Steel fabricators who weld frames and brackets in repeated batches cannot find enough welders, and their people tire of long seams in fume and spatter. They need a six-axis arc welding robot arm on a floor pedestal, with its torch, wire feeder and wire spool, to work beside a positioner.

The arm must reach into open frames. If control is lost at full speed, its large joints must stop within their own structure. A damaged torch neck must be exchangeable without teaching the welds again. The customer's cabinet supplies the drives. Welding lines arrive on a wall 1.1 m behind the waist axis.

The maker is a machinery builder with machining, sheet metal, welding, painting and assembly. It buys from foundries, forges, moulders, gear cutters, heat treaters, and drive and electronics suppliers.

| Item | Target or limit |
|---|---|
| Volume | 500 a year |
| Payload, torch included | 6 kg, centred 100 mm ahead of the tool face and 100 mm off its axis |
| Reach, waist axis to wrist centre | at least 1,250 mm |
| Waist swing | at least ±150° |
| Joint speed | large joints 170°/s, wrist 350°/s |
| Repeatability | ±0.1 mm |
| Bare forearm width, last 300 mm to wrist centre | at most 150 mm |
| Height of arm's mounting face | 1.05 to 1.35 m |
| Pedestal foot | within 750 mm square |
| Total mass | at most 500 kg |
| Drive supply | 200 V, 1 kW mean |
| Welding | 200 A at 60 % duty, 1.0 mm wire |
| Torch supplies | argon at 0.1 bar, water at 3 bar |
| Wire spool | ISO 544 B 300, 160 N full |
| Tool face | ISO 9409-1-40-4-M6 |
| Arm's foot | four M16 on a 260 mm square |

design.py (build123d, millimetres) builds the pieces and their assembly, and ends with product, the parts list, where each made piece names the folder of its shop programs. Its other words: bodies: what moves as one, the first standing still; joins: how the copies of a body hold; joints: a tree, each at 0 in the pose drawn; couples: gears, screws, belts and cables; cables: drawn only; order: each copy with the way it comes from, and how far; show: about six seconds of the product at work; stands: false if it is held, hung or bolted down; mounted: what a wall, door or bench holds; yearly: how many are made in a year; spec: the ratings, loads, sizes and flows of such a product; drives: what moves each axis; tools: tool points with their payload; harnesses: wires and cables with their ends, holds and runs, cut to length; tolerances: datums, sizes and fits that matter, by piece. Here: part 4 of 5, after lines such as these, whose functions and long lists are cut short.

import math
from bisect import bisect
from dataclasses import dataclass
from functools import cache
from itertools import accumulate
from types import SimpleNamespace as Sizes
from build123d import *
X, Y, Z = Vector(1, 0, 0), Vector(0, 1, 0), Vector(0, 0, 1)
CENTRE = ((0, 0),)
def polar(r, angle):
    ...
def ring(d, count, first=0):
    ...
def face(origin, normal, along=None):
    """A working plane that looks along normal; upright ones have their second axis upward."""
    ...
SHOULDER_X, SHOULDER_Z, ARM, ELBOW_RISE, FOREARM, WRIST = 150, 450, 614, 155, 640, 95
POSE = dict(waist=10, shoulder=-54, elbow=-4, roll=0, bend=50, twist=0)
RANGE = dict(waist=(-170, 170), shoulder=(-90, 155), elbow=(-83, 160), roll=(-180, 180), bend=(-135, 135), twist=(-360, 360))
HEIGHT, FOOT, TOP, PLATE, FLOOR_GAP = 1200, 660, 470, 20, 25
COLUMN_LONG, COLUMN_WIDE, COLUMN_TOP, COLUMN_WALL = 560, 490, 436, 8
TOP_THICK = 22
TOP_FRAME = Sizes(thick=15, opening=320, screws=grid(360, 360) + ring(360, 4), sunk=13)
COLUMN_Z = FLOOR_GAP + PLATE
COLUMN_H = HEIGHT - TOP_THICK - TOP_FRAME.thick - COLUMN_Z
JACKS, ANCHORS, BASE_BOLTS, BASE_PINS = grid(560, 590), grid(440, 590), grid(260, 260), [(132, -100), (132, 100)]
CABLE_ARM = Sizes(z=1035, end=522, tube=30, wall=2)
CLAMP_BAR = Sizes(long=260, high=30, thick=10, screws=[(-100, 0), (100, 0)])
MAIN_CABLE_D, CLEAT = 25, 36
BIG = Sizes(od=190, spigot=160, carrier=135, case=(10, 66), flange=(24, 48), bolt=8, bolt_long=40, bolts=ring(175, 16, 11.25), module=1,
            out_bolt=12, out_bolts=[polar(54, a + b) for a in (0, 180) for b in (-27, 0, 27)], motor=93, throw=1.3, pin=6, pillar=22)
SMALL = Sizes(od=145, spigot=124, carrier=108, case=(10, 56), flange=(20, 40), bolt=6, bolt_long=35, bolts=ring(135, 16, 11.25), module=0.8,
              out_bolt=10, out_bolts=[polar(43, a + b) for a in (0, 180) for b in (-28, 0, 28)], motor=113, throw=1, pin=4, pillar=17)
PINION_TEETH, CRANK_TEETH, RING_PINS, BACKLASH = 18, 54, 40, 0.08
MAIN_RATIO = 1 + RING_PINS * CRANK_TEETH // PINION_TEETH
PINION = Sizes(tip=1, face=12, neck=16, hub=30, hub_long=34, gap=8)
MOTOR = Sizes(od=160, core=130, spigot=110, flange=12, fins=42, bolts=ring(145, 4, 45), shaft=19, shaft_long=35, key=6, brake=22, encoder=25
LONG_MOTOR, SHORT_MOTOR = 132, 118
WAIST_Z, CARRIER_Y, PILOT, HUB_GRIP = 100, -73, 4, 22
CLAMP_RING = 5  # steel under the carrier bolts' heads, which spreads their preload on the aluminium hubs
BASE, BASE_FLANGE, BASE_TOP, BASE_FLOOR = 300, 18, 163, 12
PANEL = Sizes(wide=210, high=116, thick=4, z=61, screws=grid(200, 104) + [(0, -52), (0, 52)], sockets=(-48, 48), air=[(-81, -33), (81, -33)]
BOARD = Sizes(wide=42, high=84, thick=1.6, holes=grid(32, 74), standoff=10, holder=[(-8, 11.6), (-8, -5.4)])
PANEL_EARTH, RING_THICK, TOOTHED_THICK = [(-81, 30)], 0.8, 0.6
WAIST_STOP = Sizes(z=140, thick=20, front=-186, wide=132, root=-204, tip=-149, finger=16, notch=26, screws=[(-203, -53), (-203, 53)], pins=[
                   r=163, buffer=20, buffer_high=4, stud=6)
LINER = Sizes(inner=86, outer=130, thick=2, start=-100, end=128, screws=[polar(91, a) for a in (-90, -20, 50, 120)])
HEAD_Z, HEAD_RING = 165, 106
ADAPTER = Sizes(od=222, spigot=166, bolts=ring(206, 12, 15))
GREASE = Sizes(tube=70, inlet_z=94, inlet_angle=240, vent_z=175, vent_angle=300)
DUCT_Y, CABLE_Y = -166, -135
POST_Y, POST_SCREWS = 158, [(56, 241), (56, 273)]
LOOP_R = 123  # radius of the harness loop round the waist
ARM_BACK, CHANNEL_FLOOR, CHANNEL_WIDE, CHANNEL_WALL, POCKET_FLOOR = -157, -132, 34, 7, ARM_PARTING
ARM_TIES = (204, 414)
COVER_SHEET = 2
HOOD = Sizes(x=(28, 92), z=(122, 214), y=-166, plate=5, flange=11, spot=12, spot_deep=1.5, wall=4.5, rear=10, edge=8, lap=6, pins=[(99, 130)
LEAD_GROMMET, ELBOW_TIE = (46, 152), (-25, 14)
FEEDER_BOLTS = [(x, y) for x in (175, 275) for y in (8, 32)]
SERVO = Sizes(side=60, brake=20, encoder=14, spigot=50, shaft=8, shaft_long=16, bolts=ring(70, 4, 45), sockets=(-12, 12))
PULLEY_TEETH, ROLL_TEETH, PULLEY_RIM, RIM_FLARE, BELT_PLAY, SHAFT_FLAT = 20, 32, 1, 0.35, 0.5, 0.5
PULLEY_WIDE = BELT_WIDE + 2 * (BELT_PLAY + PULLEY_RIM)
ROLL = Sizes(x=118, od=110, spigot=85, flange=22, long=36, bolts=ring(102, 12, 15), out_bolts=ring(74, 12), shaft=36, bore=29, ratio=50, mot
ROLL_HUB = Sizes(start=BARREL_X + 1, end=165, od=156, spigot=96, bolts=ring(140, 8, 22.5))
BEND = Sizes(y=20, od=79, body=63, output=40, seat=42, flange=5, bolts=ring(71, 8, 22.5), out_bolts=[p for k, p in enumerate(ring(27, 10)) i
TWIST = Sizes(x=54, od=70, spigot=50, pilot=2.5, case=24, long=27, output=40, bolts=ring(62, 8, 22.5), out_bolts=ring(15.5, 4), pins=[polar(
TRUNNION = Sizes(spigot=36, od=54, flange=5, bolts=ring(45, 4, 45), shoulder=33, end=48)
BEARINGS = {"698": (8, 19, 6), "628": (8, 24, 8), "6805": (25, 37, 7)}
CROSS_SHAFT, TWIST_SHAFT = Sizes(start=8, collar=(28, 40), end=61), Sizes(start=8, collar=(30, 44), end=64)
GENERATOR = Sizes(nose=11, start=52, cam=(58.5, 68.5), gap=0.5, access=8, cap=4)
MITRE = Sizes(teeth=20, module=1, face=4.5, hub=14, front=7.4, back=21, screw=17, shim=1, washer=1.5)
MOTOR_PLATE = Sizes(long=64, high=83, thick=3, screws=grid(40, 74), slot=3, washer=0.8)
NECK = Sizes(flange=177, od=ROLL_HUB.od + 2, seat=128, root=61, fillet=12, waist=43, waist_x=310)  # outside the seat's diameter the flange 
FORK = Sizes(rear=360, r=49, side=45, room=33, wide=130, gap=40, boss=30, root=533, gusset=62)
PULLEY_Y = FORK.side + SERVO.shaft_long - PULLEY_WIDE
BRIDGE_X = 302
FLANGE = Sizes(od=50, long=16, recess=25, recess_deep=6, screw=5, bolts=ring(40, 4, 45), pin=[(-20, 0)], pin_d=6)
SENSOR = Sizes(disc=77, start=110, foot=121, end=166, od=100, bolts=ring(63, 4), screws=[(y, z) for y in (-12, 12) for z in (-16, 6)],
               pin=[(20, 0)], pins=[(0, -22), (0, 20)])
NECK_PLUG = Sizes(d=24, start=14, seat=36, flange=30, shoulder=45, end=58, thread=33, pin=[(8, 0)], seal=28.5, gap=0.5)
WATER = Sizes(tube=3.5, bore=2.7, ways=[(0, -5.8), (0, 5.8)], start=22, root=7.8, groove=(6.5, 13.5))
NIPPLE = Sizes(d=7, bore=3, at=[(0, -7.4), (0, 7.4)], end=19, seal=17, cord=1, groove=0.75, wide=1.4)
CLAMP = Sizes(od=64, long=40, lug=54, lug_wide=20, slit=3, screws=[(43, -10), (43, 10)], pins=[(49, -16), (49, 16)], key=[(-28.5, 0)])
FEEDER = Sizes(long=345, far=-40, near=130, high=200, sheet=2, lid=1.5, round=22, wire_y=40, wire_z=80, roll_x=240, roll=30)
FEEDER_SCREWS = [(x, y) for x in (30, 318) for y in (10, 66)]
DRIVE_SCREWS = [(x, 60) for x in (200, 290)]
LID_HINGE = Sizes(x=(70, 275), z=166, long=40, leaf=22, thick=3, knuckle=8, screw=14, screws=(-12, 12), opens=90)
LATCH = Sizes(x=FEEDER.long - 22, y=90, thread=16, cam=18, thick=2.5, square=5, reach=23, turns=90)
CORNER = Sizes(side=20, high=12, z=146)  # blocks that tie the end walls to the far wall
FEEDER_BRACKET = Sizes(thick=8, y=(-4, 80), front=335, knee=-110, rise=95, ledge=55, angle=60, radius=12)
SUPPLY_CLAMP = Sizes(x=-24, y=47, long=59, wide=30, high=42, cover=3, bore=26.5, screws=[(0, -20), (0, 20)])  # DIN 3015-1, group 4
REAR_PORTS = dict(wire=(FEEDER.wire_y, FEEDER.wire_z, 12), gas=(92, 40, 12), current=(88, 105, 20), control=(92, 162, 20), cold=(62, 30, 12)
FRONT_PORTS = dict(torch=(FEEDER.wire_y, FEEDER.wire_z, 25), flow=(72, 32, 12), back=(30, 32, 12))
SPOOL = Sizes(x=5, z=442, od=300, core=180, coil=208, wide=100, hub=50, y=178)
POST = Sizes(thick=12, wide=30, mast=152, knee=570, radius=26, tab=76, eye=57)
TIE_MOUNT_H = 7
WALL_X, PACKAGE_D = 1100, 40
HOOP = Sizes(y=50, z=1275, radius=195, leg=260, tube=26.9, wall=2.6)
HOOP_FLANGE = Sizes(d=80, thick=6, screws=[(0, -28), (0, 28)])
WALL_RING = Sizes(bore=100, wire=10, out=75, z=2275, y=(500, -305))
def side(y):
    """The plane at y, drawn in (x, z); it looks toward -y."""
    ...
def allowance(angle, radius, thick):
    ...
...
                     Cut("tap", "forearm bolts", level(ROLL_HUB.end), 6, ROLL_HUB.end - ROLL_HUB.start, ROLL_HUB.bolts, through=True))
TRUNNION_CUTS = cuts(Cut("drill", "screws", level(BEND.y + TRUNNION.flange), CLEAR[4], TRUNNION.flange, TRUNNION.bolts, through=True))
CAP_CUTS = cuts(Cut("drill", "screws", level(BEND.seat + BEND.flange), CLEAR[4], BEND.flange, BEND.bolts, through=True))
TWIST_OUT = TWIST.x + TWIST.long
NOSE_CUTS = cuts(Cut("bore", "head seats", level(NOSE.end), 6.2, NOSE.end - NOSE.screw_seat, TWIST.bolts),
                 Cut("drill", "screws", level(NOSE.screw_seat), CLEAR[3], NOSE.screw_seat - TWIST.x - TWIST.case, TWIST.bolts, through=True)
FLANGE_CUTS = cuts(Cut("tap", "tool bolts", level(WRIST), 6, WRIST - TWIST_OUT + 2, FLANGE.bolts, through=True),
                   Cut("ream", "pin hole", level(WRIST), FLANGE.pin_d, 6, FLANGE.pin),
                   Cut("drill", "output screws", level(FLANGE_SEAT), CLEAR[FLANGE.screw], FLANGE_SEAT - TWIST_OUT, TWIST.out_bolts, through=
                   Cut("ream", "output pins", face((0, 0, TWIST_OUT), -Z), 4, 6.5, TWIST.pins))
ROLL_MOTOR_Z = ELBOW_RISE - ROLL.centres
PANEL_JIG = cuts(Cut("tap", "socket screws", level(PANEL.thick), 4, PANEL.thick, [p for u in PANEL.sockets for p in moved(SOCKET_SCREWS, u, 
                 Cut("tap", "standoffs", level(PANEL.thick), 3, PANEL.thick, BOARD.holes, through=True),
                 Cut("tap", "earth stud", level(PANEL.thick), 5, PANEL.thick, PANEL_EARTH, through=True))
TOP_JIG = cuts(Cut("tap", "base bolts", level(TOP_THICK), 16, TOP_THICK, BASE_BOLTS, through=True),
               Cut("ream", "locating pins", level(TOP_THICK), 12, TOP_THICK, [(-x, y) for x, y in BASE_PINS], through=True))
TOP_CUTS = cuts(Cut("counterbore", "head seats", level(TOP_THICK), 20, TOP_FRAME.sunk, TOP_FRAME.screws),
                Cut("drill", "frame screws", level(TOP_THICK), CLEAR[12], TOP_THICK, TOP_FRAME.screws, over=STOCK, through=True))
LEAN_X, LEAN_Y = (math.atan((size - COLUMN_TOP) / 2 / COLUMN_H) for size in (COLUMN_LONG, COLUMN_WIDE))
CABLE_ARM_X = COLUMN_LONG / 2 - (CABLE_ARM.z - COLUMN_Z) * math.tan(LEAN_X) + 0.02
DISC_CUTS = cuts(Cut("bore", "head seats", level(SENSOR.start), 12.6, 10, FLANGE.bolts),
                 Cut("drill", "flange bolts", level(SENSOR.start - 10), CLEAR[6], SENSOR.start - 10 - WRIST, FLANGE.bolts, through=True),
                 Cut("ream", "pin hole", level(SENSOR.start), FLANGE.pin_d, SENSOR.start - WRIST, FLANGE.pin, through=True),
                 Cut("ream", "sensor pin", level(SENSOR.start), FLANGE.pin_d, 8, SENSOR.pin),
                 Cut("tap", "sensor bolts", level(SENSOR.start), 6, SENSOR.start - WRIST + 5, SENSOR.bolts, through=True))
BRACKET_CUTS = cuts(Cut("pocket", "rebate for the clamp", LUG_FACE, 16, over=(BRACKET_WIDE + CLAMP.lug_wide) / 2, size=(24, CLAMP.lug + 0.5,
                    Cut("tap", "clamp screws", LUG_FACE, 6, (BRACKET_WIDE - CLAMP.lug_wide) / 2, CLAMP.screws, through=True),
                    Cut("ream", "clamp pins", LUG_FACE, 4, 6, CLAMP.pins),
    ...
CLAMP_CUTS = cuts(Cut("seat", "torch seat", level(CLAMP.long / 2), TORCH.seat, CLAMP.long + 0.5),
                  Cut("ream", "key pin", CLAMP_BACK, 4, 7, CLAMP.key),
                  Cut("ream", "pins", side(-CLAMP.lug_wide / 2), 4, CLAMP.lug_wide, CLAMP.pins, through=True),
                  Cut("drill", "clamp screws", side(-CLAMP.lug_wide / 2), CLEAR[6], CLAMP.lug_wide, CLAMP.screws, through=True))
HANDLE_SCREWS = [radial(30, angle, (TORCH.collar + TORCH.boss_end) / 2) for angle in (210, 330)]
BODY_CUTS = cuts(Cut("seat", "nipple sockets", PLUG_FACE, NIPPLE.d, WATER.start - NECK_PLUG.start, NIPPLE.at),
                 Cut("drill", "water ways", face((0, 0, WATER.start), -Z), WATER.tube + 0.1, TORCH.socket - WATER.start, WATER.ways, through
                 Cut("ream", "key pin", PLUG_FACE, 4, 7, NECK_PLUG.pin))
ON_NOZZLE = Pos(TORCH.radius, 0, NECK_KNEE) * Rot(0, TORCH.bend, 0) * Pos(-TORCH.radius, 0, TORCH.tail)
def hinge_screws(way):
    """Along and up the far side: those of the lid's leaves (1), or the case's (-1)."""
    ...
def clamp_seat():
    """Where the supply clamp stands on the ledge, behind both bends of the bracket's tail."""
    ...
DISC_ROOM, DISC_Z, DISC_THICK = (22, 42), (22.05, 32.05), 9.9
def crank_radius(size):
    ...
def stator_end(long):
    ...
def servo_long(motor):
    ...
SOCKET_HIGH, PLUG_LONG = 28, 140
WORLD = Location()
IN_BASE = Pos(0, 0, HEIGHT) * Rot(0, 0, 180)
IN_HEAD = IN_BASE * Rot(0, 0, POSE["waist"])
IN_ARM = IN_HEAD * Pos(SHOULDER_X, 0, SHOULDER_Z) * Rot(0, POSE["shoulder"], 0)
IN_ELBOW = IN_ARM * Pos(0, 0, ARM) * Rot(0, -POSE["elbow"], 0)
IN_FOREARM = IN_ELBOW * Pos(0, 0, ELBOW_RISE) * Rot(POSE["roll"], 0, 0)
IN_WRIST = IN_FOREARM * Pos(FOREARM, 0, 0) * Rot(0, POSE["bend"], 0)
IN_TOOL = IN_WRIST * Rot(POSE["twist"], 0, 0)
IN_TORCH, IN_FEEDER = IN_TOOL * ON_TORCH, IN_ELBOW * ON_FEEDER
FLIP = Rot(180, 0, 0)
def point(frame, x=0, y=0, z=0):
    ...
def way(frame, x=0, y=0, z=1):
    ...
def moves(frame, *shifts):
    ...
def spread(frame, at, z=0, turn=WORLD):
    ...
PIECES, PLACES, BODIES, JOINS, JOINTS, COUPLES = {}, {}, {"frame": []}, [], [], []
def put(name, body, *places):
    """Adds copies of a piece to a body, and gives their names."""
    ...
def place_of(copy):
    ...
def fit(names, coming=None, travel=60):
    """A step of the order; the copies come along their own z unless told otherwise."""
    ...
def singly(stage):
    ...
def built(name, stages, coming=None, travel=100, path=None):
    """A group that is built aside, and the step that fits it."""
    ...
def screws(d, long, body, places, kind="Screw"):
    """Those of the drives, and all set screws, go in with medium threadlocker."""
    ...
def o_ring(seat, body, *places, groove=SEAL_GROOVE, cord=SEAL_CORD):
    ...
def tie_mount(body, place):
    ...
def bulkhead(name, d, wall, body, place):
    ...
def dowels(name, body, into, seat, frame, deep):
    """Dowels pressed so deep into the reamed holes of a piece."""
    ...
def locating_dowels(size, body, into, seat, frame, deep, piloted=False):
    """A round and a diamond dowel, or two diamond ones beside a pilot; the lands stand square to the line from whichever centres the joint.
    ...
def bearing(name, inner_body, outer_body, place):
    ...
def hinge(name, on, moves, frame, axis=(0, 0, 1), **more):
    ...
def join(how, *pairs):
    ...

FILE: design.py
def main_drive(joint, size, motor, case_body, case_at, carrier_body, carrier_at, sense, socket_angle):
    """Reducer, pinion and motor of one main axis; sense is the carrier's turn in the case for a positive move."""
    # O-rings seal the case and the motor; the carrier's face is bedded in flange sealant, which is left off
    kind, long, rotor_body = "Main" if size is BIG else "Elbow", LONG_MOTOR if motor == "Shoulder motor" else SHORT_MOTOR, f"{joint} rotor"
    motor_at, up, down = case_at * Pos(0, 0, size.motor) * Rot(0, 0, socket_angle), way(case_at), way(case_at, z=-1)
    case = put(f"{kind} reducer case", case_body, case_at) + put(f"{kind} reducer lip seal", case_body, case_at)
    carrier, cranks, lobed = put(f"{kind} reducer carrier", carrier_body, carrier_at), [], []
    crank_at = spread(carrier_at, ring(2 * crank_radius(size), 2, 90), turn=Rot(0, 0, -sense * RING_PINS * POSE[joint]))
    for k, z in enumerate(DISC_Z):
        name, eccentric = f"{joint} disc {k + 1}", crank_at[0] * Rot(0, 0, 180 * k) * Pos(size.throw, 0, z)
        lobed += put(f"{kind} reducer {('front', 'rear')[k]} disc", name, Pos(eccentric.position - crank_at[0].position) * carrier_at * Rot(0, 0, 180 * k))
        COUPLES.append({"follows": name, "drive": joint, "ratio": sense * RING_PINS, "between": [lobed[-1], (carrier if joint == "shoulder" else case)[0]], "unit": True})
        crank = f"{joint} crank {k + 1}"
        cranks += put(f"{kind} reducer crank", crank, crank_at[k])
        COUPLES.append({"follows": crank, "drive": f"{joint} disc 1", "ratio": -1, "between": [cranks[-1], lobed[0]], "unit": True})
        hinge(crank, carrier_body, crank, crank_at[k])
        # A disc turns on its eccentric without a stop; its range is what the axis gives it
        hinge(name, f"{joint} crank 1", name, eccentric, range=sorted(sense * RING_PINS * (limit - POSE[joint]) for limit in RANGE[joint]))
    stator = (put(f"{motor} stator", case_body, motor_at) + put(f"{motor} brake", case_body, motor_at * Pos(0, 0, stator_end(long)))
              + put(f"{motor} encoder", case_body, motor_at * Pos(0, 0, long - MOTOR.encoder)))
    rotor, wheel = put(f"{motor} rotor", rotor_body, carrier_at * Pos(0, 0, size.motor)), put(f"{kind} pinion", rotor_body, carrier_at)
    hinge(rotor_body, case_body, rotor_body, motor_at)
    COUPLES.append({"follows": rotor_body, "drive": f"{joint} crank 1", "ratio": -MAIN_RATIO / RING_PINS, "between": [wheel[0], cranks[0]]})
    under = CLAMP_RING * (carrier_body == "lower arm")
    clamp_ring = [fit(put(f"{joint.title()} clamp ring", carrier_body, carrier_at * Pos(0, 0, -HUB_GRIP) * FLIP))] if under else []
    return Sizes(
        stator=stator, rotor=rotor, motor_at=motor_at, long=long,
        reducer=[*built(f"{joint} reducer", [{"put": case + carrier + cranks + lobed}, o_ring(size.spigot, case_body, case_at * Pos(0, 0, size.flange[1] + 5))], down),
                 screws(size.bolt, size.bolt_long, case_body, spread(case_at, size.bolts, size.flange[0], FLIP))],
        motor=[*built(f"{joint} motor", [{"put": stator + rotor}, o_ring(MOTOR.spigot, case_body, motor_at * Pos(0, 0, -3) * FLIP), fit(wheel, down),
                                         screws(6, size.motor - 23, rotor_body, spread(carrier_at, CENTRE, PINION.tip, FLIP))], up, 160),
               screws(8, 25, case_body, spread(motor_at, MOTOR.bolts, MOTOR.flange))],
        bolts=[*clamp_ring, screws(size.out_bolt, 40 + under, carrier_body, spread(carrier_at, size.out_bolts, -HUB_GRIP - under, FLIP))])


def pulley_on(name, teeth, bore, body, place, coming):
    long = 4 if name == "Roll pulley" else 8
    seats = [hole.places(bore / 2 - flat + long - pulley_radius(teeth), place)[0] for hole, flat in zip(pulley_jig(teeth, bore).values(), (SHAFT_FLAT, 0))]
    names = put(name, body, place)
    return names, [fit(names, coming, 20), *(screws(3, long, body, [seat], "Set screw") | {"travel": 16} for seat in seats)]


def wrist_motor(joint, body, place, carrier, pulley_way=WORLD, motor="Wrist motor"):
    """A wrist motor on its plate, with its pulley; the pulley's rim lies outward unless it is turned over."""
    rotor_body = f"{joint} rotor"
    stator = [put(f"{motor} {part}", body, place)[0] for part in ("stator", "brake", "encoder")]
    rotor = put(f"{motor} rotor", rotor_body, place)
    hinge(rotor_body, body, rotor_body, place, (0, 0, -1))
    wheel, fitting = pulley_on("Pulley", PULLEY_TEETH, SERVO.shaft, rotor_body, place * Pos(0, 0, -SERVO.shaft_long) * pulley_way, way(place, z=-1))
    stages = [{"put": stator + rotor}, fit(carrier, way(place, z=-1), 140), screws(4, 10, body, spread(place, SERVO.bolts, -MOTOR_PLATE.thick, FLIP), "Button screw"), *fitting]
    return Sizes(stator=stator, rotor=rotor, wheel=wheel, stages=stages, motor_at=place, long=servo_long(motor))


def belt_drive(name, body, motor, wheel, place, follows, path=None):
    belt = put(f"{name.title()} belt", body, place)
    COUPLES.append({"follows": f"{name} rotor", "drive": follows, "between": [motor.wheel[0], wheel[0]], "belt": belt[0]})
    return {"put": belt, **({"path": path} if path else {"in_place": "wound"})}


UP, DOWN = [0, 0, 1], [0, 0, -1]


def pedestal():
    """MIG fillet welds throughout."""
    def wall(turn, foot, lean):
        return Rot(0, 0, turn) * Pos(0, COLUMN_WALL / math.cos(lean) - foot / 2, COLUMN_Z) * Rot(90 - math.degrees(lean), 0, 0)
    foot, top = put("Foot plate", "frame", Pos(0, 0, FLOOR_GAP)), put("Top plate", "frame", Pos(0, 0, HEIGHT - TOP_THICK))
    rim = put("Top frame", "frame", Pos(0, 0, COLUMN_Z + COLUMN_H))
    sides = put("Column side", "frame", *(wall(turn, COLUMN_WIDE, LEAN_Y) for turn in (0, 180)))
    ends = put("Column end", "frame", *(wall(turn, COLUMN_LONG, LEAN_X) for turn in (90, 270)))
    arm, bar = put("Cable arm", "frame", Pos(CABLE_ARM_X, 0, CABLE_ARM.z)), put("Cross bar", "frame", CROSS_BAR_AT)
    join("weld", *((a, b) for a in sides + ends for b in foot + rim), *((a, b) for a in sides for b in ends), (arm[0], ends[0]), (bar[0], arm[0]))
    return [*built("pedestal", [{"put": foot}, *(fit([w], UP) for w in ends + sides), fit(rim), fit(arm, [1, 0, 0]), fit(bar)]),
            fit(put("Nut M16", "frame", *spread(WORLD, JACKS, COLUMN_Z))), fit(put("Levelling screw", "frame", *spread(WORLD, JACKS, 70)), travel=80),
            fit(put("Anchor stud", "frame", *spread(WORLD, ANCHORS, 80)), travel=80),
            fit(put("Washer M16", "frame", *spread(WORLD, ANCHORS, FLOOR_GAP, FLIP))), fit(put("Nut M16", "frame", *spread(WORLD, ANCHORS, FLOOR_GAP - 3, FLIP))),
            fit(put("Washer M16", "frame", *spread(WORLD, ANCHORS, COLUMN_Z))), fit(put("Nut M16", "frame", *spread(WORLD, ANCHORS, COLUMN_Z + 3))),
            fit(top), screws(12, 25, "frame", TOP_CUTS["head seats"].places(-TOP_FRAME.sunk, place_of(top[0]))),
            locating_dowels("12x35", "frame", top[0], TOP_JIG["locating pins"], place_of(top[0]), 20)]


CROSS_BAR_AT, PANEL_AT = face((CABLE_ARM.end, 0, CABLE_ARM.z), X).location, IN_BASE * BASE_BACK.location
WAIST = main_drive("waist", BIG, "Main motor", "head", IN_HEAD * Pos(0, 0, WAIST_Z), "frame", IN_BASE * Pos(0, 0, WAIST_Z), -1, 270)
SHOULDER = main_drive("shoulder", BIG, "Shoulder motor", "head", IN_HEAD * SHOULDER_KIT.location, "lower arm", IN_ARM * ELBOW_KIT.location, 1, 0)
ELBOW = main_drive("elbow", SMALL, "Main motor", "elbow housing", IN_ELBOW * ELBOW_KIT.location, "lower arm", IN_ARM * Pos(0, 0, ARM) * ELBOW_KIT.location, 1, 90)


def earth_studs(places, washer):
    """washer: the toothed washer's height; it locks the screw above a ring on the tinned bar, and lies under the ring where it must bite the metal."""
    return [fit(put(name, "frame", *(place * Pos(0, 0, lift) for place in places))) for name, lift in (("Toothed washer", washer), ("Earth stud", RING_THICK + TOOTHED_THICK))]


def earth_bar():
    bar_at = IN_BASE * EARTH_SEAT.offset(TOOTHED_THICK).location
    return [fit(put("Toothed washer", "frame", *BASE_CUTS["earth seats"].places(0, IN_BASE))), fit(put("Earth bar", "frame", bar_at), travel=160),
            screws(5, 12, "frame", EARTH_BAR_JIG["feet"].places(0, bar_at)), *earth_studs(EARTH_BAR_JIG["studs"].places(0, bar_at), RING_THICK)]


def waist_stop():
    stop_at = IN_BASE * Pos(0, 0, WAIST_STOP.z)
    return [dowels("Dowel 12x35", "frame", "Base-1", BASE_CUTS["stop pins"], IN_BASE, 18), fit(put("Waist stop", "frame", stop_at)),
            screws(10, 25, "frame", STOP_CUTS["head seats"].places(-WAIST_STOP.sunk, stop_at)),
            *(fit(put("Waist buffer", "frame", stop_at * flank.location), travel=12) for flank in STOP_FLANKS)]


def grease_tube(body, place, closure):
    return [fit(put(name, body, place * Pos(0, 0, out)), travel=80) for name, out in (("Grease tube", 0), (closure, GREASE.tube))]

def base_and_head():
    kit = IN_HEAD * Pos(0, 0, WAIST_Z)
    drive = [{"put": put("Waist adapter", "head", kit)}, *WAIST.reducer, *WAIST.motor]
    join("glue", ("Slide tape-1", "Base-1"))
    join("press", ("Waist seal-1", "Base-1"))
    base = [{"put": put("Base", "frame", IN_BASE)}, *tie_mount("frame", *BASE_JIG["tie mount"].places(0, IN_BASE)), *earth_bar(),
            fit(put("Loop liner", "frame", IN_BASE * Pos(0, 0, BASE_FLOOR)), travel=160), screws(4, 8, "frame", BASE_JIG["liner screws"].places(LINER.thick, IN_BASE), "Button screw"),
            {"put": put("Slide tape", "frame", IN_BASE), "in_place": "wound"}, fit(put("Waist seal", "frame", IN_BASE), travel=10), *waist_stop()]
    head = [{"put": put("Turning head", "head", IN_HEAD)}, *tie_mount("head", *HEAD_CUTS["tie mount"].places(0, IN_HEAD)),
            *built("waist drive", drive, DOWN, 220), screws(8, 35, "head", spread(kit, ADAPTER.bolts, BIG.flange[1], FLIP)), *grease_tube("head", kit * GREASE_VENT.location, "Grease plug"),
            *built("base", base, DOWN, 200), *WAIST.bolts, *grease_tube("frame", *BASE_JIG["grease inlet"].places(0, IN_BASE), "Grease nipple")]
    seats = BASE_CUTS["washer seats"]
    return [*built("turning body", head, UP), *singly(fit(put("Washer M16", "frame", *seats.places(0, IN_BASE)), travel=10)), *singly(screws(16, 40, "frame", seats.places(3, IN_BASE))),
            *SHOULDER.reducer, *SHOULDER.motor,
            *(fit(put(name, "head", *HEAD_JIG[seat].places(0, IN_HEAD)), travel=14)
              for name, seat in (("Buffer", "forward buffer"), ("Buffer", "backward buffer"), ("Grease plug", "grease vent")))]


def lower_arm():
    return [fit(put("Lower arm", "lower arm", IN_ARM), way(IN_ARM, 0, -1, 0)), *SHOULDER.bolts,
            fit(put("Grease nipple", "lower arm", *(ARM_CUTS[f"{hub} grease inlet"].places(0, IN_ARM)[0] for hub in ("shoulder", "elbow")))),
            screws(5, 8, "lower arm", ARM_MARKS["accessory threads"].places(0, IN_ARM), "Button screw"),
            *(stage for place in ARM_CUTS["tie mounts"].places(0, IN_ARM) for stage in tie_mount("lower arm", place))]


ROLL_AT, FOREARM_AXIS = IN_ELBOW * ROLL_AXIS.location, IN_FOREARM * ALONG.location
ROLL_MOTOR_AT = IN_ELBOW * face((ROLL.motor_x, 0, ROLL_MOTOR_Z), -X).location
TURNED_OVER = Pos(0, 0, PULLEY_WIDE) * FLIP
ROLL_MOTOR = wrist_motor("roll", "elbow housing", ROLL_MOTOR_AT * Rot(0, 0, 90), put("Roll motor bracket", "elbow housing", ROLL_MOTOR_AT * Pos(0, 0, -MOTOR_PLATE.thick)),
                         TURNED_OVER, "Roll motor")


def elbow():
    link, forward = "elbow housing", way(ROLL_AT)
    unit = put("Roll reducer case", link, ROLL_AT) + put("Roll reducer output", "forearm", FOREARM_AXIS) + put("Roll wave generator", "roll input", ROLL_AT)
    hinge("roll input", link, "roll input", ROLL_AT * Pos(0, 0, ROLL.x))
    COUPLES.append({"follows": "roll input", "drive": "roll", "ratio": -ROLL.ratio, "between": [unit[2], unit[1]], "unit": True})
    # The belt slides onto the reducer's pulley, and the motor's pulley into the belt: one rim lies on each side of it. The wrist's harness is unplugged to change it
    belt_x = ROLL.motor_x + SERVO.shaft_long - PULLEY_WIDE
    wheel, fitting = pulley_on("Roll pulley", ROLL_TEETH, ROLL.shaft, "roll input", ROLL_AT * Pos(0, 0, belt_x) * TURNED_OVER, way(ROLL_AT, z=-1))
    out = moves(IN_ELBOW, (-13, 0, 0), (0, 0, 16), (0, -140, 0))
    hub = [{"put": put("Roll hub", "forearm", FOREARM_AXIS)}, fit(put("Cable guide", "forearm", FOREARM_AXIS), way(FOREARM_AXIS, z=-1), 30)]
    housing = [{"put": put("Elbow housing", link, IN_ELBOW)}, *built("roll reducer", [{"put": unit}, *fitting], forward),
               screws(4, 30, link, spread(ROLL_AT, ROLL.bolts, ROLL.x + ROLL.flange)),
               belt_drive("roll", link, ROLL_MOTOR, wheel, IN_ELBOW * face((belt_x + PULLEY_RIM + BELT_PLAY, 0, ROLL_MOTOR_Z), X, Z).location, "roll input", out),
               *built("roll motor", ROLL_MOTOR.stages, path=out), fit(put("Washer M6", link, *ELBOW_CUTS["bracket screws"].places(MOTOR_PLATE.thick, IN_ELBOW))),
               screws(6, 14, link, ELBOW_CUTS["bracket screws"].places(MOTOR_PLATE.thick + 1.6, IN_ELBOW)),
               *tie_mount(link, *ELBOW_CUTS["tie mount"].places(0, IN_ELBOW)), *ELBOW.reducer, *ELBOW.motor,
               *(fit(put(name, link, *ELBOW_JIG[seat].places(0, IN_ELBOW)), travel=14) for name, seat in (("Buffer", "buffer"), ("Grease plug", "grease vent"))),
               *built("roll hub", hub, forward), screws(4, 25, "forearm", ROLL_HUB_CUTS["output screws"].places(0, FOREARM_AXIS))]
    join("press", ("Cable guide-1", "Roll hub-1"))
    return [*built("elbow", housing, way(IN_ELBOW, 0, 1, 0)), *ELBOW.bolts]


BEND_AT, CROSS_AT = (IN_FOREARM * face((FOREARM, 0, 0), Y * s).location for s in (1, -1))
TWIST_AT, TOOL_AT = IN_WRIST * ALONG.location, IN_TOOL * ALONG.location
BEND_MOTOR, TWIST_MOTOR = (wrist_motor(joint, "forearm", place, put("Motor plate", "forearm", place * Pos(0, 0, -MOTOR_PLATE.thick)))
                           for joint, x, s in (("bend", BEND.motor_x, 1), ("twist", TWIST.motor_x, -1))
                           for place in [IN_FOREARM * face((x, s * FORK.side, 0), -Y * s, -X).location])


def gear_shaft(name, size, kind, body, place, sprung=False):
    """A wrist shaft with its two bearings and its mitre gear; the end screw clamps gear, shim and inner ring against the collar."""
    shaft, wide, inward = put(name, body, place), BEARINGS[kind][2], way(place, z=-1)
    rings = [bearing(kind, body, "wrist", place * Pos(0, 0, z)) for z in (size.collar[0] - wide, size.collar[1])]
    wheel, toe = put("Mitre gear", body, place), place * Pos(0, 0, MITRE.front) * FLIP
    join("press", *((pair[0], shaft[0]) for pair in rings))
    hinge(body, "wrist", body, place * Pos(0, 0, size.collar[0]))
    # The gear is wider than the spring's bore, so the spring goes on first
    spring = [fit(put("Wave spring", "wrist", place * Pos(0, 0, size.collar[0] - wide) * FLIP))] if sprung else []
    return wheel, rings, [{"put": shaft}, fit(rings[0], inward), fit(rings[1]), *spring, fit(put("Shim", body, place * Pos(0, 0, MITRE.back)), inward), fit(wheel, inward),
                          fit(put("End washer", body, toe)), screws(4, 8, body, [toe * Pos(0, 0, MITRE.washer)], "Button screw"),
                          screws(3, 3, body, [place * face((SERVO.shaft / 2 - SHAFT_FLAT + 3, 0, MITRE.screw), X).location], "Set screw")]


def wrist():
    # The twist shaft's outer rings slide in their bore; a wave spring on its floor presses the pair against the reducer's spigot
    wheel, _, stages = gear_shaft("Twist shaft", TWIST_SHAFT, "628", "twist input", TWIST_AT, sprung=True)
    unit = put("Twist reducer case", "wrist", TWIST_AT) + put("Twist reducer output", "tool", TOOL_AT) + put("Twist wave generator", "twist input", TWIST_AT)
    COUPLES.append({"follows": "twist input", "drive": "twist", "ratio": -TWIST.ratio, "between": [unit[2], unit[1]], "unit": True})
    # The wave generator's screw is reached through the output, and a cap then shuts the grease in
    cap = put("Sealing cap", "tool", TOOL_AT * Pos(0, 0, TWIST_OUT - GENERATOR.cap))
    join("glue", (unit[2], "Twist shaft-1"))  # retaining compound
    join("press", (cap[0], unit[1]))
    # The flange takes its three pins on the press, before it meets the reducer's bearing
    flange = [{"put": put("Tool flange", "tool", TOOL_AT)}, locating_dowels("4x12", "tool", "Tool flange-1", FLANGE_CUTS["output pins"], TOOL_AT, 6.5, piloted=True),
              dowels("Dowel", "tool", "Tool flange-1", FLANGE_CUTS["pin hole"], TOOL_AT, 6)]
    return wheel, [*built("twist shaft", stages, way(TWIST_AT)), fit(unit), screws(4, 10, "twist input", [TWIST_AT * Pos(0, 0, GENERATOR.cam[1])], "Button screw") | {"travel": 26},
                   fit(cap, travel=10), fit(put("Wrist nose", "wrist", TWIST_AT)),
                   screws(3, 35, "wrist", NOSE_CUTS["screws"].places(0, TWIST_AT)),
                   *built("tool flange", flange, way(TOOL_AT)),
                   screws(FLANGE.screw, 12, "tool", FLANGE_CUTS["output screws"].places(0, TOOL_AT))]


def forearm():
    link, trunnion_at, output_at = "forearm", IN_WRIST * side(0).location, IN_WRIST * face((0, 0, 0), Y).location
    driven, wrist_stages = wrist()
    cross_at = trunnion_at * Rot(0, 0, 180 / MITRE.teeth)
    driver, rings, cross = gear_shaft("Cross shaft", CROSS_SHAFT, "698", "cross shaft", cross_at)
    COUPLES.append({"follows": "cross shaft", "drive": "twist input", "ratio": -1, "between": [driver[0], driven[0]]})
    unit = put("Bend reducer case", link, BEND_AT) + put("Bend reducer output", "wrist", output_at) + put("Bend wave generator", "bend input", BEND_AT)
    hinge("bend input", link, "bend input", BEND_AT * Pos(0, 0, BEND.seat))
    COUPLES.append({"follows": "bend input", "drive": "bend", "ratio": -BEND.ratio, "between": [unit[2], unit[1]], "unit": True})
    trunnion, cap = put("Trunnion", "wrist", trunnion_at), put("Bearing cap", link, CROSS_AT)
    support = bearing("6805", "wrist", link, trunnion_at * Pos(0, 0, TRUNNION.shoulder))
    join("press", (support[0], trunnion[0]))
    join("glue", *((pair[1], trunnion[0]) for pair in rings))  # retaining compound
    # The bare wrist body takes its dowels over an anvil in the gear room; the reducer's output slips onto them
    housing = [{"put": put("Wrist body", "wrist", IN_WRIST)}, locating_dowels("4x12", "wrist", "Wrist body-1", WRIST_CUTS["output pins"], IN_WRIST, 5, piloted=True),
               fit(put("Grease nipple", "wrist", *WRIST_JIG["grease inlet"].places(0, IN_WRIST))),
               screws(6, 6, "wrist", WRIST_JIG["grease vent"].places(0, IN_WRIST), "Set screw")]
    stages = [{"put": put("Forearm", link, IN_FOREARM)}, *built("wrist body", housing, way(TWIST_AT), 140), fit(unit, way(BEND_AT), 100),
              screws(4, 16, link, spread(BEND_AT, BEND.bolts, BEND.seat + BEND.flange), "Button screw"),
              screws(4, 12, "wrist", spread(output_at, BEND.out_bolts, BEND.y - 5, FLIP)), *wrist_stages,
              *built("trunnion", [{"put": trunnion}, fit(support), *built("cross shaft", cross, way(trunnion_at, z=-1))], way(trunnion_at)),
              screws(4, 12, "wrist", TRUNNION_CUTS["screws"].places(0, trunnion_at)),
              fit(cap), screws(4, 16, link, CAP_CUTS["screws"].places(0, CROSS_AT), "Button screw")]
    for name, motor, body, axis in (("bend", BEND_MOTOR, "bend input", BEND_AT), ("twist", TWIST_MOTOR, "cross shaft", cross_at)):
        wheel, fitting = pulley_on("Pulley", PULLEY_TEETH, SERVO.shaft, body, axis * Pos(0, 0, PULLEY_Y), way(axis))
        belt_at = motor.motor_at * Rot(0, 180, 0) * Pos(0, 0, PULLEY_Y - FORK.side + PULLEY_RIM + BELT_PLAY)
        seats = FOREARM_CUTS[f"{name} plate screws"]
        stages += [*fitting, *built(f"{name} motor", motor.stages, way(axis), 120), fit(put("Washer M4", link, *seats.places(MOTOR_PLATE.thick, IN_FOREARM))),
                   screws(4, 10, link, seats.places(MOTOR_PLATE.thick + MOTOR_PLATE.washer, IN_FOREARM)), belt_drive(name, link, motor, wheel, belt_at, body)]
    return [*built("forearm", stages, way(FOREARM_AXIS)), *singly(screws(6, 25, link, spread(FOREARM_AXIS, ROLL_HUB.bolts, NECK.flange)))]


def elbow_hood():
    link = "elbow housing"
    return [dowels("Dowel 6x20", link, "Elbow housing-1", ELBOW_CUTS["hood pins"], IN_ELBOW, 10),
            fit(put("Elbow cover", link, IN_ELBOW), way(IN_ELBOW, 0, -1, 0)), screws(5, 20, link, HOOD_CUTS["spot faces"].places(0, IN_ELBOW)),
            fit(put("Buffer", link, *HOOD_JIG["buffer"].places(0, IN_ELBOW)), travel=14)]


def harness_grips():
    """The plugs pass the bare holes; the split glands and the slit grommets then close round the harness."""
    join("press", ("Grommet-1", "Elbow housing-1"), ("Grommet-2", "Well lid-1"), ("Neck grommet-1", "Forearm-1"))
    lid_at = IN_HEAD * WELL_SEAT.location
    return [fit(put("Gland M25", "head", *HEAD_JIG["gland"].places(0, IN_HEAD)), travel=14), fit(put("Gland M25", "elbow housing", IN_ELBOW * HOOD_GLAND.location), travel=14),
            fit(put("Grommet", "elbow housing", *ELBOW_CUTS["grommet hole"].places(0, IN_ELBOW)), travel=14),
            fit(put("Well lid", "head", lid_at), travel=70), screws(4, 10, "head", HEAD_JIG["lid screws"].places(COVER_SHEET, IN_HEAD), "Button screw"),
            fit(put("Grommet", "head", *spread(lid_at, WELL_LID.grommet, COVER_SHEET)), travel=14),
            {"put": put("Neck grommet", "forearm", IN_FOREARM * ALONG.offset(BRIDGE_X + 6).location), "path": moves(IN_FOREARM, (30, 0, 0), (0, -80, 0))}]


def covers():
    inside = PANEL_AT * Rot(0, 180, 0)
    panel = [{"put": put("Connector plate", "frame", PANEL_AT)}, *earth_studs(spread(PANEL_AT, PANEL_EARTH, turn=FLIP), 0),
             *(fit(put(f"{name} socket", "frame", PANEL_AT * Pos(u, 0, PANEL.thick))) for name, u in zip(("Base", "Signal"), PANEL.sockets)),
             screws(4, 8, "frame", PANEL_JIG["socket screws"].places(4, PANEL_AT)),
             *(stage for place in spread(PANEL_AT, PANEL.air, PANEL.thick) for stage in bulkhead("Air inlet", 16, PANEL.thick, "frame", place * Rot(0, 0, 30))),
             fit(put("Standoff", "frame", *spread(inside, BOARD.holes))), fit(put("Battery board", "frame", inside * Pos(0, 0, BOARD.standoff))),
             screws(3, 6, "frame", spread(inside, BOARD.holes, BOARD.standoff + BOARD.thick))]
    stages = [*built("connector plate", panel, way(PANEL_AT)), screws(4, 10, "frame", BASE_CUTS["panel screws"].places(PANEL.thick, IN_BASE))]
    for name, body, frame, seat in (("Duct cover", "head", IN_HEAD, HEAD_CUTS["duct screws"]), ("Arm cover", "lower arm", IN_ARM, ARM_CUTS["cover screws"])):
        stages += [fit(put(name, body, frame * seat.on.location)), screws(4, 10, body, seat.places(COVER_SHEET, frame), "Button screw")]
    seat = ELBOW_CUTS["cover screws"]
    stages += [{"put": put("Window lid", "elbow housing", IN_ELBOW * seat.on.location), "path": moves(IN_ELBOW, (-HOOD.lap - 1, 0, 0), (0, -8, 0), (-120, 0, 0))},
               screws(4, 10, "elbow housing", seat.places(COVER_SHEET, IN_ELBOW), "Button screw")]
    for frame in (IN_FOREARM, IN_FOREARM * FLIP):
        stages += [fit(put("Side cover", "forearm", frame), way(frame, 0, -1, 0)), screws(4, 16, "forearm", COVER_CUTS["screw holes"].places(0, frame))]
    return stages


def torch():
    tip_at = IN_TORCH * ON_NOZZLE
    tubes = put("Guide tube", "tool", IN_TORCH) + put("Water tube", "tool", *spread(IN_TORCH, WATER.ways))
    # Silver brazed with a flame, each seam while it lies open: jacket and tubes to the head at 750 C, then tried at 6 bar; neck and body follow at 650 C,
    # and the tubes' ends are fed from the plug's face
    join("solder", ("Water jacket-1", "Neck head-1"), *((tube, block) for tube in ("Torch neck-1", *tubes) for block in ("Torch body-1", "Neck head-1")))
    join("press", ("Neck jacket-1", "Torch neck-1"))
    join("clamp", ("Torch clamp-1", "Torch cable end-1"))
    back = way(IN_TORCH, z=-1)
    neck = [{"put": put("Neck head", "tool", tip_at)}, fit(put("Water jacket", "tool", tip_at)), *singly(fit(tubes, way(tip_at, z=-1), 10)),
            {"put": put("Torch neck", "tool", IN_TORCH), "along": tubes[1]}, fit(put("Torch body", "tool", IN_TORCH), back),
            dowels("Dowel 4x12", "tool", "Torch body-1", BODY_CUTS["key pin"], IN_TORCH, 7), o_ring(NECK_PLUG.d, "tool", IN_TORCH * Pos(0, 0, NECK_PLUG.seal) * FLIP),
            *({"put": put(name, "tool", IN_TORCH), "along": over} for name, over in (("Neck jacket", "Torch neck-1"), ("Neck sleeve", "Neck jacket-1"))),
            *(fit(put(name, "tool", tip_at), travel=90) for name in ("Nozzle insulator", "Tip holder", "Contact tip", "Gas nozzle"))]
    # The cable is made off on its end block with the handle slid back; the handle is only a cover
    cable = [{"put": put("Torch cable end", "tool", IN_TORCH)}, fit(put("Torch handle", "tool", IN_TORCH), back),
             *(screws(4, 16, "tool", [IN_TORCH * on.location], "Button screw") for on in HANDLE_SCREWS),
             o_ring(NIPPLE.d, "tool", *spread(IN_TORCH, NIPPLE.at, NIPPLE.seal), groove=NIPPLE.groove, cord=NIPPLE.cord)]
    bracket = [{"put": put("Torch bracket", "tool", IN_TOOL)}, *(locating_dowels("4x12", "tool", "Torch bracket-1", BRACKET_CUTS[seat], IN_TOOL, 6) for seat in ("sensor pins", "clamp pins"))]
    return [fit(put("Insulating disc", "tool", TOOL_AT)),
            fit(put("Washer M6", "tool", *DISC_CUTS["flange bolts"].places(0, TOOL_AT))), screws(6, 14, "tool", DISC_CUTS["flange bolts"].places(1.6, TOOL_AT)),
            dowels("Dowel", "tool", "Insulating disc-1", DISC_CUTS["sensor pin"], TOOL_AT, 8), fit(put("Crash sensor", "tool", TOOL_AT) + put("Crash sensor boot", "tool", TOOL_AT)),
            screws(6, 25, "tool", spread(TOOL_AT, SENSOR.bolts, SENSOR.foot)) | {"travel": 75}, *built("torch bracket", bracket, way(TOOL_AT)),
            screws(6, 25, "tool", BRACKET_CUTS["sensor screws"].places(0, IN_TOOL)), fit(put("Torch clamp", "tool", IN_TORCH), way(IN_TORCH, 0, 1, 0)),
            dowels("Dowel 4x12", "tool", "Torch clamp-1", CLAMP_CUTS["key pin"], IN_TORCH, 7), *built("torch", cable, back),
            screws(6, 30, "tool", BRACKET_CUTS["clamp screws"].places(CLAMP.lug_wide, IN_TOOL)), *built("torch neck", neck, way(IN_TORCH))]


PORTS = ({name: IN_FEEDER * face((0, y, z), -X).location for name, (y, z, _) in REAR_PORTS.items()}
         | {name: IN_FEEDER * face((FEEDER.long, y, z), X).location for name, (y, z, _) in FRONT_PORTS.items()})
POST_SETBACK = POST.radius + POST.thick - allowance(90, POST.radius, POST.thick) / 2
CONDUIT_AT = IN_HEAD * Pos(POST.mast, POST_Y + POST.eye + POST_SETBACK, POST.knee + POST_SETBACK)
SPOOL_AT = IN_HEAD * face((SPOOL.x, SPOOL.y, SPOOL.z), Y).location


def feeder():
    link, roll_at = "elbow housing", IN_FEEDER * face((FEEDER.roll_x, FEEDER.wire_y, FEEDER.wire_z - FEEDER.roll / 2 - 0.3), Y).location
    hinge("wire feed", link, "feed roll", roll_at)
    fittings = dict(wire="Conduit fitting", gas="Gas valve", current="Current socket", control="Control socket", torch="Torch socket")
    fittings |= dict.fromkeys(("flow", "back", "cold", "warm"), "Water coupling")
    pins = [IN_FEEDER * face((x, FEEDER.far - LID_HINGE.knuckle / 2, LID_HINGE.z), X, Z).location for x in LID_HINGE.x]
    latch_at, leaves = IN_FEEDER * Pos(LATCH.x, LATCH.y, FEEDER.high), put("Hinge case leaf", link, *pins) + put("Hinge lid leaf", "feeder lid", *pins)
    hinge("feeder lid", link, "feeder lid", pins[0], range=[0, LID_HINGE.opens], holds_by=leaves[::2], after={"lid latch": LATCH.turns})
    hinge("lid latch", "feeder lid", "lid latch", latch_at, range=[0, LATCH.turns], holds_by=["Latch body-1", "Latch spindle-1"])
    case, inset = [{"put": put("Feeder case", link, IN_FEEDER)}], FEEDER.sheet + CORNER.side / 2
    lid, hanging = [{"put": put("Feeder lid", "feeder lid", IN_FEEDER * face((0, FEEDER.near, FEEDER.round), -Y).location)}], []
    for stages, body, sheet, leaf in ((case, link, FEEDER.sheet, -1), (lid, "feeder lid", FEEDER.lid, 1)):
        seats = [IN_FEEDER * face((x, FEEDER.far, z), -Y).location for x, z in hinge_screws(leaf)]
        nuts = put("Clinch nut", body, *(place * Pos(0, 0, -sheet) * FLIP for place in seats))
        join("press", *((nut, stages[0]["put"][0]) for nut in nuts))
        stages.append(fit(nuts, travel=10))
        hanging.append(screws(4, 8, body, [place * Pos(0, 0, LID_HINGE.thick) for place in seats], "Button screw"))
    lid += [fit(put("Latch body", "feeder lid", latch_at) + put("Latch spindle", "lid latch", latch_at), travel=30),
            fit(put("Lock nut M16", "feeder lid", latch_at * Pos(0, 0, -FEEDER.lid) * FLIP), travel=30),
            fit(put("Latch cam", "lid latch", latch_at), way(latch_at, z=-1), 10), screws(4, 8, "lid latch", [latch_at * Pos(0, 0, -LATCH.cam - LATCH.thick) * FLIP], "Button screw")]
    for x, out in ((inset, -X), (FEEDER.long - inset, X)):
        block = IN_FEEDER * face((x, FEEDER.far + inset, CORNER.z), out.cross(-Y), out).location
        case += [fit(put("Corner block", link, block), way(IN_FEEDER)), *(screws(4, 8, link, [block * face(axis * inset, axis).location], "Button screw") for axis in (X, Y))]
    case += [stage for port, name in fittings.items() for stage in bulkhead(name, (REAR_PORTS | FRONT_PORTS)[port][2], FEEDER.sheet, link, PORTS[port])]
    case += [fit(put("Wire drive", link, IN_FEEDER) + put("Feed roll", "feed roll", roll_at), travel=220),
             fit(put("Inlet guide", link, PORTS["torch"] * Pos(0, 0, -FEEDER.long)), way(PORTS["wire"]), 240)]
    join("press", ("Inlet guide-1", "Conduit fitting-1"))
    return [fit(put("Feeder bracket", link, IN_FEEDER * Pos(0, 0, -FEEDER_BRACKET.thick))), fit(put("Washer M6", link, *spread(IN_FEEDER, FEEDER_BOLTS))),
            screws(6, 20, link, spread(IN_FEEDER, FEEDER_BOLTS, 1.6)),
            *built("feeder case", case, way(IN_FEEDER)), screws(6, 10, link, spread(IN_FEEDER, FEEDER_SCREWS, FEEDER.sheet)),
            screws(6, 16, link, spread(IN_FEEDER, DRIVE_SCREWS, FEEDER.sheet + 6)),
            {"group": "feeder lid", "steps": lid}, fit(["@feeder lid"], way(IN_FEEDER)) | {"turn": {"at": point(pins[0]), "axis": way(pins[0]), "angle": 60}},
            fit(leaves, way(IN_FEEDER, 0, -1, 0), 20), *hanging,
            fit(put("Guide stem", link, PORTS["torch"] * Pos(0, 0, -FEEDER.long)), travel=120), fit(put("Torch plug", link, PORTS["torch"]))]


def spool():
    hinge("spool", "head", "spool", SPOOL_AT, holds_by=["Spool spindle-1", "Spool hub-1"])
    join("press", ("Wire basket-1", "Spool hub-1"))  # pushed on by hand and kept by the adapter's spring catches
    post = [{"put": put("Spool post", "head", IN_HEAD * face((0, POST_Y, 0), Y).location)},
            fit(put("Spool spindle", "head", SPOOL_AT) + put("Brake knob", "head", SPOOL_AT) + put("Spool hub", "spool", SPOOL_AT)),
            screws(10, 25, "head", spread(SPOOL_AT, CENTRE, POST_Y - SPOOL.y, FLIP)), *bulkhead("Conduit fitting", 12, POST.thick, "head", CONDUIT_AT)]
    return [*built("spool post", post, way(SPOOL_AT)), screws(8, 25, "head", HEAD_CUTS["post screws"].places(POST.thick, IN_HEAD)), fit(put("Wire basket", "spool", SPOOL_AT), travel=140)]

def main_cables():
    plugs = put("Base plug", "frame", *PLACES["Base socket"]) + put("Signal plug", "frame", *PLACES["Signal socket"])
    join("press", *zip(plugs, ("Base socket-1", "Signal socket-1")))  # plugged in and latched by the hood's lever
    bar_at = CROSS_BAR_AT * Pos(0, 0, CLAMP_BAR.thick + CLEAT)
    cleats = put("Cable cleat", "frame", *spread(CROSS_BAR_AT, [(u, 0) for u in PANEL.sockets], CLAMP_BAR.thick))
    return [fit(plugs), fit(put("Spacer", "frame", *spread(CROSS_BAR_AT, CLAMP_BAR.screws, CLAMP_BAR.thick))), fit(cleats), fit(put("Clamp bar", "frame", bar_at)),
            screws(8, 55, "frame", spread(bar_at, CLAMP_BAR.screws, CLAMP_BAR.thick))]


SUPPLY_CLAMP_AT = IN_FEEDER * Pos(0, 0, -FEEDER_BRACKET.thick) * clamp_seat().location
IN_SUPPLY = SUPPLY_CLAMP_AT * Pos(0, 0, SUPPLY_CLAMP.high / 2)


def supply_way():
    link, on_wall = "elbow housing", face((WALL_X, HOOP.y, HOOP.z), -X).location
    hoop = put("Guide hoop", "frame", on_wall * Pos(0, 0, HOOP_FLANGE.thick))
    flanges = put("Hoop flange", "frame", *spread(on_wall, ring(2 * HOOP.radius, 2)))
    join("weld", *((hoop[0], flange) for flange in flanges))
    return [*built("guide hoop", [{"put": hoop}, fit(flanges, [1, 0, 0])], [-1, 0, 0], 30),
            fit(put("Wall screw", "frame", *(place for flange in flanges for place in spread(place_of(flange), HOOP_FLANGE.screws, HOOP_FLANGE.thick))), travel=62),
            fit(put("Wall ring", "frame", *(face((WALL_X, y, WALL_RING.z), -X).location for y in WALL_RING.y))),
            fit(put("Supply clamp", link, SUPPLY_CLAMP_AT)), screws(6, 55, link, spread(SUPPLY_CLAMP_AT, SUPPLY_CLAMP.screws, SUPPLY_CLAMP.high + SUPPLY_CLAMP.cover))]


ORDER = [*pedestal(), *base_and_head(), *lower_arm(), *elbow(), *forearm(), *elbow_hood(), *harness_grips(), *covers(), *torch(), *feeder(), *spool(), *main_cables(), *supply_way()]


# ================================================================ wiring
# Rails, all but the cell's 3.6 V from the controller's cabinet through the two base plugs:
#   200 V three-phase PWM from six amplifiers: shoulder 7.1 A (21 peak), waist and elbow 3.8 A (11), roll 1.6 A (4.9), bend and twist 0.9 A (2.8); power plug
#   24 V brake supply, switched for each axis: 0.4 A on the main axes, 0.25 A on the wrist; power plug
#   5 V encoder supply, 0.15 A each, with one RS-485 pair to the servo board; signal plug
#   3.6 V from the lithium cell on the battery board, 3.4 V behind its diode, microamps to each encoder's turn counter (2.8 V at least)
# The power plug's leading earth contact, the connector plate and all six motors are bonded to the earth bar in the base; each encoder's screen has a contact of its own.
# The cabinet's two-channel stop circuit opens the amplifiers' contactors and the brake supply.
# From the welding supply: 200 A at 60% (155 A without end) to the current socket; 42 V 3 A for the wire drive and 5 V for its encoder, 24 V 0.25 A for the gas valve and the crash
# sensor's 24 V contact, which lies in the stop circuit, through the control socket.
def end(on, by, frame, at, out, **more):
    return {"on": on, "by": by, "at": point(frame, *at), "out": way(frame, *out), **more}


def hold(frame, at, along, **how):
    return {"at": point(frame, *at), "along": way(frame, *along), **how}


def via(frame, *points):
    return [point(frame, *p) for p in points]


def covered(cover, *run):
    return {"via": list(run), "cover": cover}


def contacts(copy, count, **rating):
    frame = place_of(copy)
    pins = {str(k + 1): point(frame, (k % 6 - 2.5) * 4.5, (k // 6 - 3) * 5.5, -12) for k in range(count)}
    return end(copy, "solder", frame, (0, 0, -12), (0, 0, -1), pins=pins, **rating)


def earth_ring(number, out=(-1, 0, 0), under=RING_THICK + TOOTHED_THICK):
    stud = f"Earth stud-{number}"
    return end(stud, "ring M5", place_of(stud), (0, 0, -under), out, row=way(place_of(stud)), after=stud)


def inline(mate, at, out, plug):
    return {"by": plug, "mates": mate, "body": "elbow housing", "at": point(IN_ELBOW, *at), "out": way(IN_ELBOW, *out), "row": way(IN_ELBOW, 0, 1, 0)}


AXES = (("S", WAIST, 20, 3.8), ("L", SHOULDER, 18, 7.1), ("U", ELBOW, 20, 3.8), ("R", ROLL_MOTOR, 24, 1.6), ("B", BEND_MOTOR, 24, 0.9), ("T", TWIST_MOTOR, 24, 0.9))
ENCODER_CORES = (("5V", "red", 0.15), ("0V", "black", 0.15), ("D+", "blue", 0.02), ("D-", "white", 0.02), ("FG", "green", 0))
BATTERY_LEADS = (("VBAT", "pink"), ("GND", "grey"))
WRIST_PLUGS = {"p": ("Micro-Fit 2x6", (-4, 10, 194)), "e": ("DF11 2x7", (0, -24, 194))}


def motor_leads(axis, size, amps):
    brake = max(size, 22)
    leads = (("U", size, "red", amps), ("V", size, "white", amps), ("W", size, "blue", amps), ("BK+", brake, "orange", 0.4), ("BK-", brake, "black", 0.4))
    return [(f"{axis}_{net}", f"AWG{gauge} PTFE flex {colour}", load) for net, gauge, colour, load in leads] + [("PE", f"AWG{size} PTFE flex green-yellow", 0)]


def encoder_cable(axis, start, first, to, pin):
    """Two twisted pairs, and the screen's drain wire."""
    return {"kind": "5x0.14 twisted-pair screened robot cable", "d": 3.8, "from": start, "to": to,
            "cores": [[f"{axis}_{net}", str(first + n), str(pin + n), colour, load] for n, (net, colour, load) in enumerate(ENCODER_CORES, 1)]}


def motor_ends(axis, motor):
    frame, marks = motor.motor_at, dict(keyed=f"length, and a sleeve marked {axis}", row=way(motor.motor_at, 0, 1, 0))
    if axis in "RBT":
        return {axis + name: end(motor.stator[2], plug, frame, (-6, v, motor.long + 6), (1, 0, 0), **marks) for name, plug, v in zip("pe", ("Mini-Fit 2x3", "Micro-Fit 2x4"), SERVO.sockets)}
    marks |= {"exit": way(frame, 0, 1, 0), "row": way(frame)} if axis == "S" else {"after": "Well lid-1"} if axis == "L" else {}
    return {f"{axis}p": end(motor.stator[0], "M12 power 6", frame, (MOTOR.socket, 0, stator_end(motor.long) - 13), (1, 0, 0), **marks),
            f"{axis}e": end(motor.stator[2], "M12 8", frame, (MOTOR.signal, 0, motor.long - MOTOR.encoder + 11), (1, 0, 0), **marks)}


def wrist_harness():
    """From the two plug pairs in the elbow housing, along the roll axis, to the bend and twist motors"""
    ends, wires, cables = {name: inline(f"Arm.W{name}", at, (-1, 0, 0), plug) for name, (plug, at) in WRIST_PLUGS.items()}, [], []
    for k, (axis, motor, size, amps) in enumerate(AXES[4:]):
        ends |= motor_ends(axis, motor)
        wires += [[net, f"p.{6 * k + pin}", f"{axis}p.{pin}", *wire] for pin, (net, *wire) in enumerate(motor_leads(axis, size, amps), 1)]
        wires += [[net, f"e.{7 * k + pin}", f"{axis}e.{pin}", f"AWG28 PTFE flex {colour}", 0.001] for pin, (net, colour) in enumerate(BATTERY_LEADS, 6)]
        cables.append(encoder_cable(axis, "e", 7 * k, f"{axis}e", 0))
    holds = {"axis": hold(IN_ELBOW, (ELBOW_TIE[0], ELBOW_TIE[1] - TIE_MOUNT_H - 5, ELBOW_RISE), (1, 0, 0), tie="Tie mount-5"),
             "neck": hold(place_of("Neck grommet-1"), (0, 0, 4), (0, 0, 1), by="Neck grommet-1")}
    runs = [["p", 115, *via(IN_ELBOW, (-62, 8, 174)), "axis"], ["e", 135, *via(IN_ELBOW, (-64, -12, 174)), "axis"], covered("braid", "axis", 340, "neck"),
            ["neck", 85, "Bp"], ["neck", 95, "Be"],
            covered("braid", "neck", 205, *via(IN_FOREARM, (360, 0, -35), (412, 14, -35)), "Tp"), ["neck", 210, *via(IN_FOREARM, (360, 8, 35), (412, 14, 35)), "Te"]]
    return {"name": "Wrist", "after": "@forearm", "ends": ends, "holds": holds, "runs": runs, "wires": wires, "cables": cables}


def arm_harness():
    """From the base sockets and the battery board to the main motors, the roll motor and the wrist's plug pairs"""
    ends = {"power": contacts("Base socket-1", 31, amps=16), "signal": contacts("Signal socket-1", 30), "battery": {"board": "Battery board-1", "ref": "J1"},
            **{f"{axis} earth": earth_ring(k) for k, (axis, *_) in enumerate(AXES, 1)}, "earth": earth_ring(7),
            **{f"W{name}": inline(f"Wrist.{name}", at, (1, 0, 0), plug) for name, (plug, at) in WRIST_PLUGS.items()}}
    wires, cables = [["PE", "power.31", "earth.1", "2.5 mm2 green-yellow"]], []
    for k, (axis, motor, size, amps) in enumerate(AXES):
        to, slot = (axis, 0) if k < 4 else ("W", k - 4)
        ends |= motor_ends(axis, motor) if k < 4 else {}
        wires += [[net, f"{axis} earth.1" if net == "PE" else f"power.{5 * k + pin}", f"{to}p.{6 * slot + pin}", *wire] for pin, (net, *wire) in enumerate(motor_leads(axis, size, amps), 1)]
        wires += [[net, f"battery.{2 * k + pin}", f"{to}e.{7 * slot + 5 + pin}", f"AWG28 PTFE flex {colour}", 0.001] for pin, (net, colour) in enumerate(BATTERY_LEADS, 1)]
        cables.append(encoder_cable(axis, "signal", 5 * k, f"{to}e", 7 * slot))
    # The waist loop is laid and tied while the base is still off the head
    loop_r, low, high = LOOP_R - 8, BASE_FLOOR + 8 + TIE_MOUNT_H + 9, HEAD_Z - TIE_MOUNT_H - 9
    holds = {
        "base": hold(IN_BASE, (*polar(loop_r, BASE_TIE_ANGLE), low), (*polar(1, BASE_TIE_ANGLE - 90), 0), tie="Tie mount-1", after="Tie mount-1"),
        "head": hold(IN_HEAD, (*polar(LOOP_R, HEAD_TIE_ANGLE), high), (*polar(1, HEAD_TIE_ANGLE + 90), 0), tie="Tie mount-2", after="Tie mount-2"),
        "duct": hold(IN_HEAD, (-44, -118, 203), (0.65, -0.3, 0.7)),
        "earths": hold(IN_BASE, (-160, 36, 19), (0.3, 1, 0)),
        "well": hold(place_of("Grommet-2"), (0, 0, 6), (0, 0, 1), by="Grommet-2"),
        "exit": hold(place_of("Gland M25-1"), (0, 0, 8), (0, 0, 1), by="Gland M25-1"),
        **{f"arm{k}": hold(IN_ARM, (0, CHANNEL_FLOOR - TIE_MOUNT_H - 6.2, s), (0, 0, 1), tie=f"Tie mount-{k + 2}") for k, s in enumerate(ARM_TIES, 1)},
        "entry": hold(place_of("Gland M25-2"), (0, 0, 8), (0, 0, -1), by="Gland M25-2"),
        "hood": hold(IN_ELBOW, (60, -85, 182), (0, 1, 0)),
        "grommet": hold(place_of("Grommet-1"), (0, 0, 6), (0, 0, 1), by="Grommet-1")}
    loop = [(*polar(loop_r + 4, a), z) for a, z in ((110, low), (80, low), (52, low + 2), (30, 72), (30, 114), (52, high - 2), (85, high), (120, high), (160, high))]
    runs = [["power", 180, "base"], ["power", 150, "earth"], *([f"{axis} earth", long, "earths"] for axis, long in zip("SLURBT", (95, 85, 75, 65, 60, 50))), ["earths", 90, "base"],
            covered("braid", "signal", 215, *via(IN_BASE, (-150, -20, 45)), "base"), ["battery", 180, "base"], covered("spiral", "base", 670, *via(IN_BASE, *loop), "head"),
            covered("sleeve", "head", 144, *via(IN_HEAD, (-100, -64, 154), (-72, -94, 176)), "duct"), covered("sleeve", "duct", 160, "exit"),
            covered("sleeve", "duct", 190, *via(IN_HEAD, (10, -108, 212), (62, -100, 222)), "Sp"), ["duct", 255, *via(IN_HEAD, (20, -112, 222), (82, -88, 255)), "Se"],
            covered("sleeve", "duct", 215, *via(IN_HEAD, (-36, -104, 256), (-58, -50, 288)), "well"),
            covered("sleeve", "well", 205, *via(IN_HEAD, (-40, 65, 435)), "Lp"), covered("sleeve", "well", 260, *via(IN_HEAD, (-35, 95, 435)), "Le"),
            covered("sleeve", "exit", 385, *via(IN_HEAD, (125, CABLE_Y - 10, 420), (105, CABLE_Y - 10, 480)), "arm1"), covered("sleeve", "arm1", 212, "arm2"),
            covered("sleeve", "arm2", 345, *via(IN_ELBOW, (40, CABLE_Y - 10, -30)), "entry"), covered("sleeve", "entry", 90, "hood"),
            ["hood", 160, *via(IN_ELBOW, (54, -5, 174)), "grommet"], covered("sleeve", "grommet", 80, "Up"), covered("sleeve", "grommet", 130, "Ue"),
            ["hood", 145, *via(IN_ELBOW, (36, -36, 160)), "Rp"], ["hood", 160, *via(IN_ELBOW, (30, -36, 172)), "Re"],
            ["hood", 130, "Wp"], ["hood", 95, "We"]]
    return {"name": "Arm", "after": "Buffer-4", "ends": ends, "holds": holds, "runs": runs, "wires": wires, "cables": cables}


def plate_bond():
    """From the earth bar to the connector plate"""
    return {"name": "Plate bond", "after": "Buffer-4", "ends": {"bar": earth_ring(8), "plate": earth_ring(9, (0, 1, 0), RING_THICK)},
            "runs": [["bar", 165, "plate"]], "wires": [["PE", "bar.1", "plate.1", "1.5 mm2 green-yellow"]]}


def main_cable(name, plug, cleat, kind, amps, contact):
    frame, x = place_of(plug), CABLE_ARM.end + CLAMP_BAR.thick + CLEAT / 2
    y = frame.position.Y
    return {"name": name, "after": plug,
            "ends": {"plug": end(plug.replace("plug", "socket"), "heavy-duty", frame, (0, 0, PLUG_LONG), (0, 0, 1), drawn=plug, amps=contact, keyed="a key on the housing, and opposite genders"),
                     "cabinet": {"by": "open", "at": [760, y, MAIN_CABLE_D / 2 + 1], "out": [-1, 0, 0]}},
            "holds": {"clamp": hold(WORLD, (x, y, CABLE_ARM.z), (0, 0, -1), by=cleat)},
            "runs": [["plug", 332, "clamp", 1285, [x - 15, y, 700], [450, y, 280], [520, y, 70], "cabinet"]],
            "cables": [{"kind": kind, "d": MAIN_CABLE_D, "from": "plug", "to": "cabinet", "amps": amps}]}


def port(name, on, by, z, **more):
    """An end on the axis of one of the feeder's fittings, outside the case or inside it."""
    return end(on, by, PORTS[name], (0, 0, z), (0, 0, math.copysign(1, z)), **more)


def lead(name, after, a, b, run, kind, d, **more):
    """A harness of one ready-made cable or hose."""
    return {"name": name, "after": after, "ends": {"a": a, "b": b}, "runs": [["a", *run, "b"]], "cables": [{"kind": kind, "d": d, "from": "a", "to": "b", **more}]}
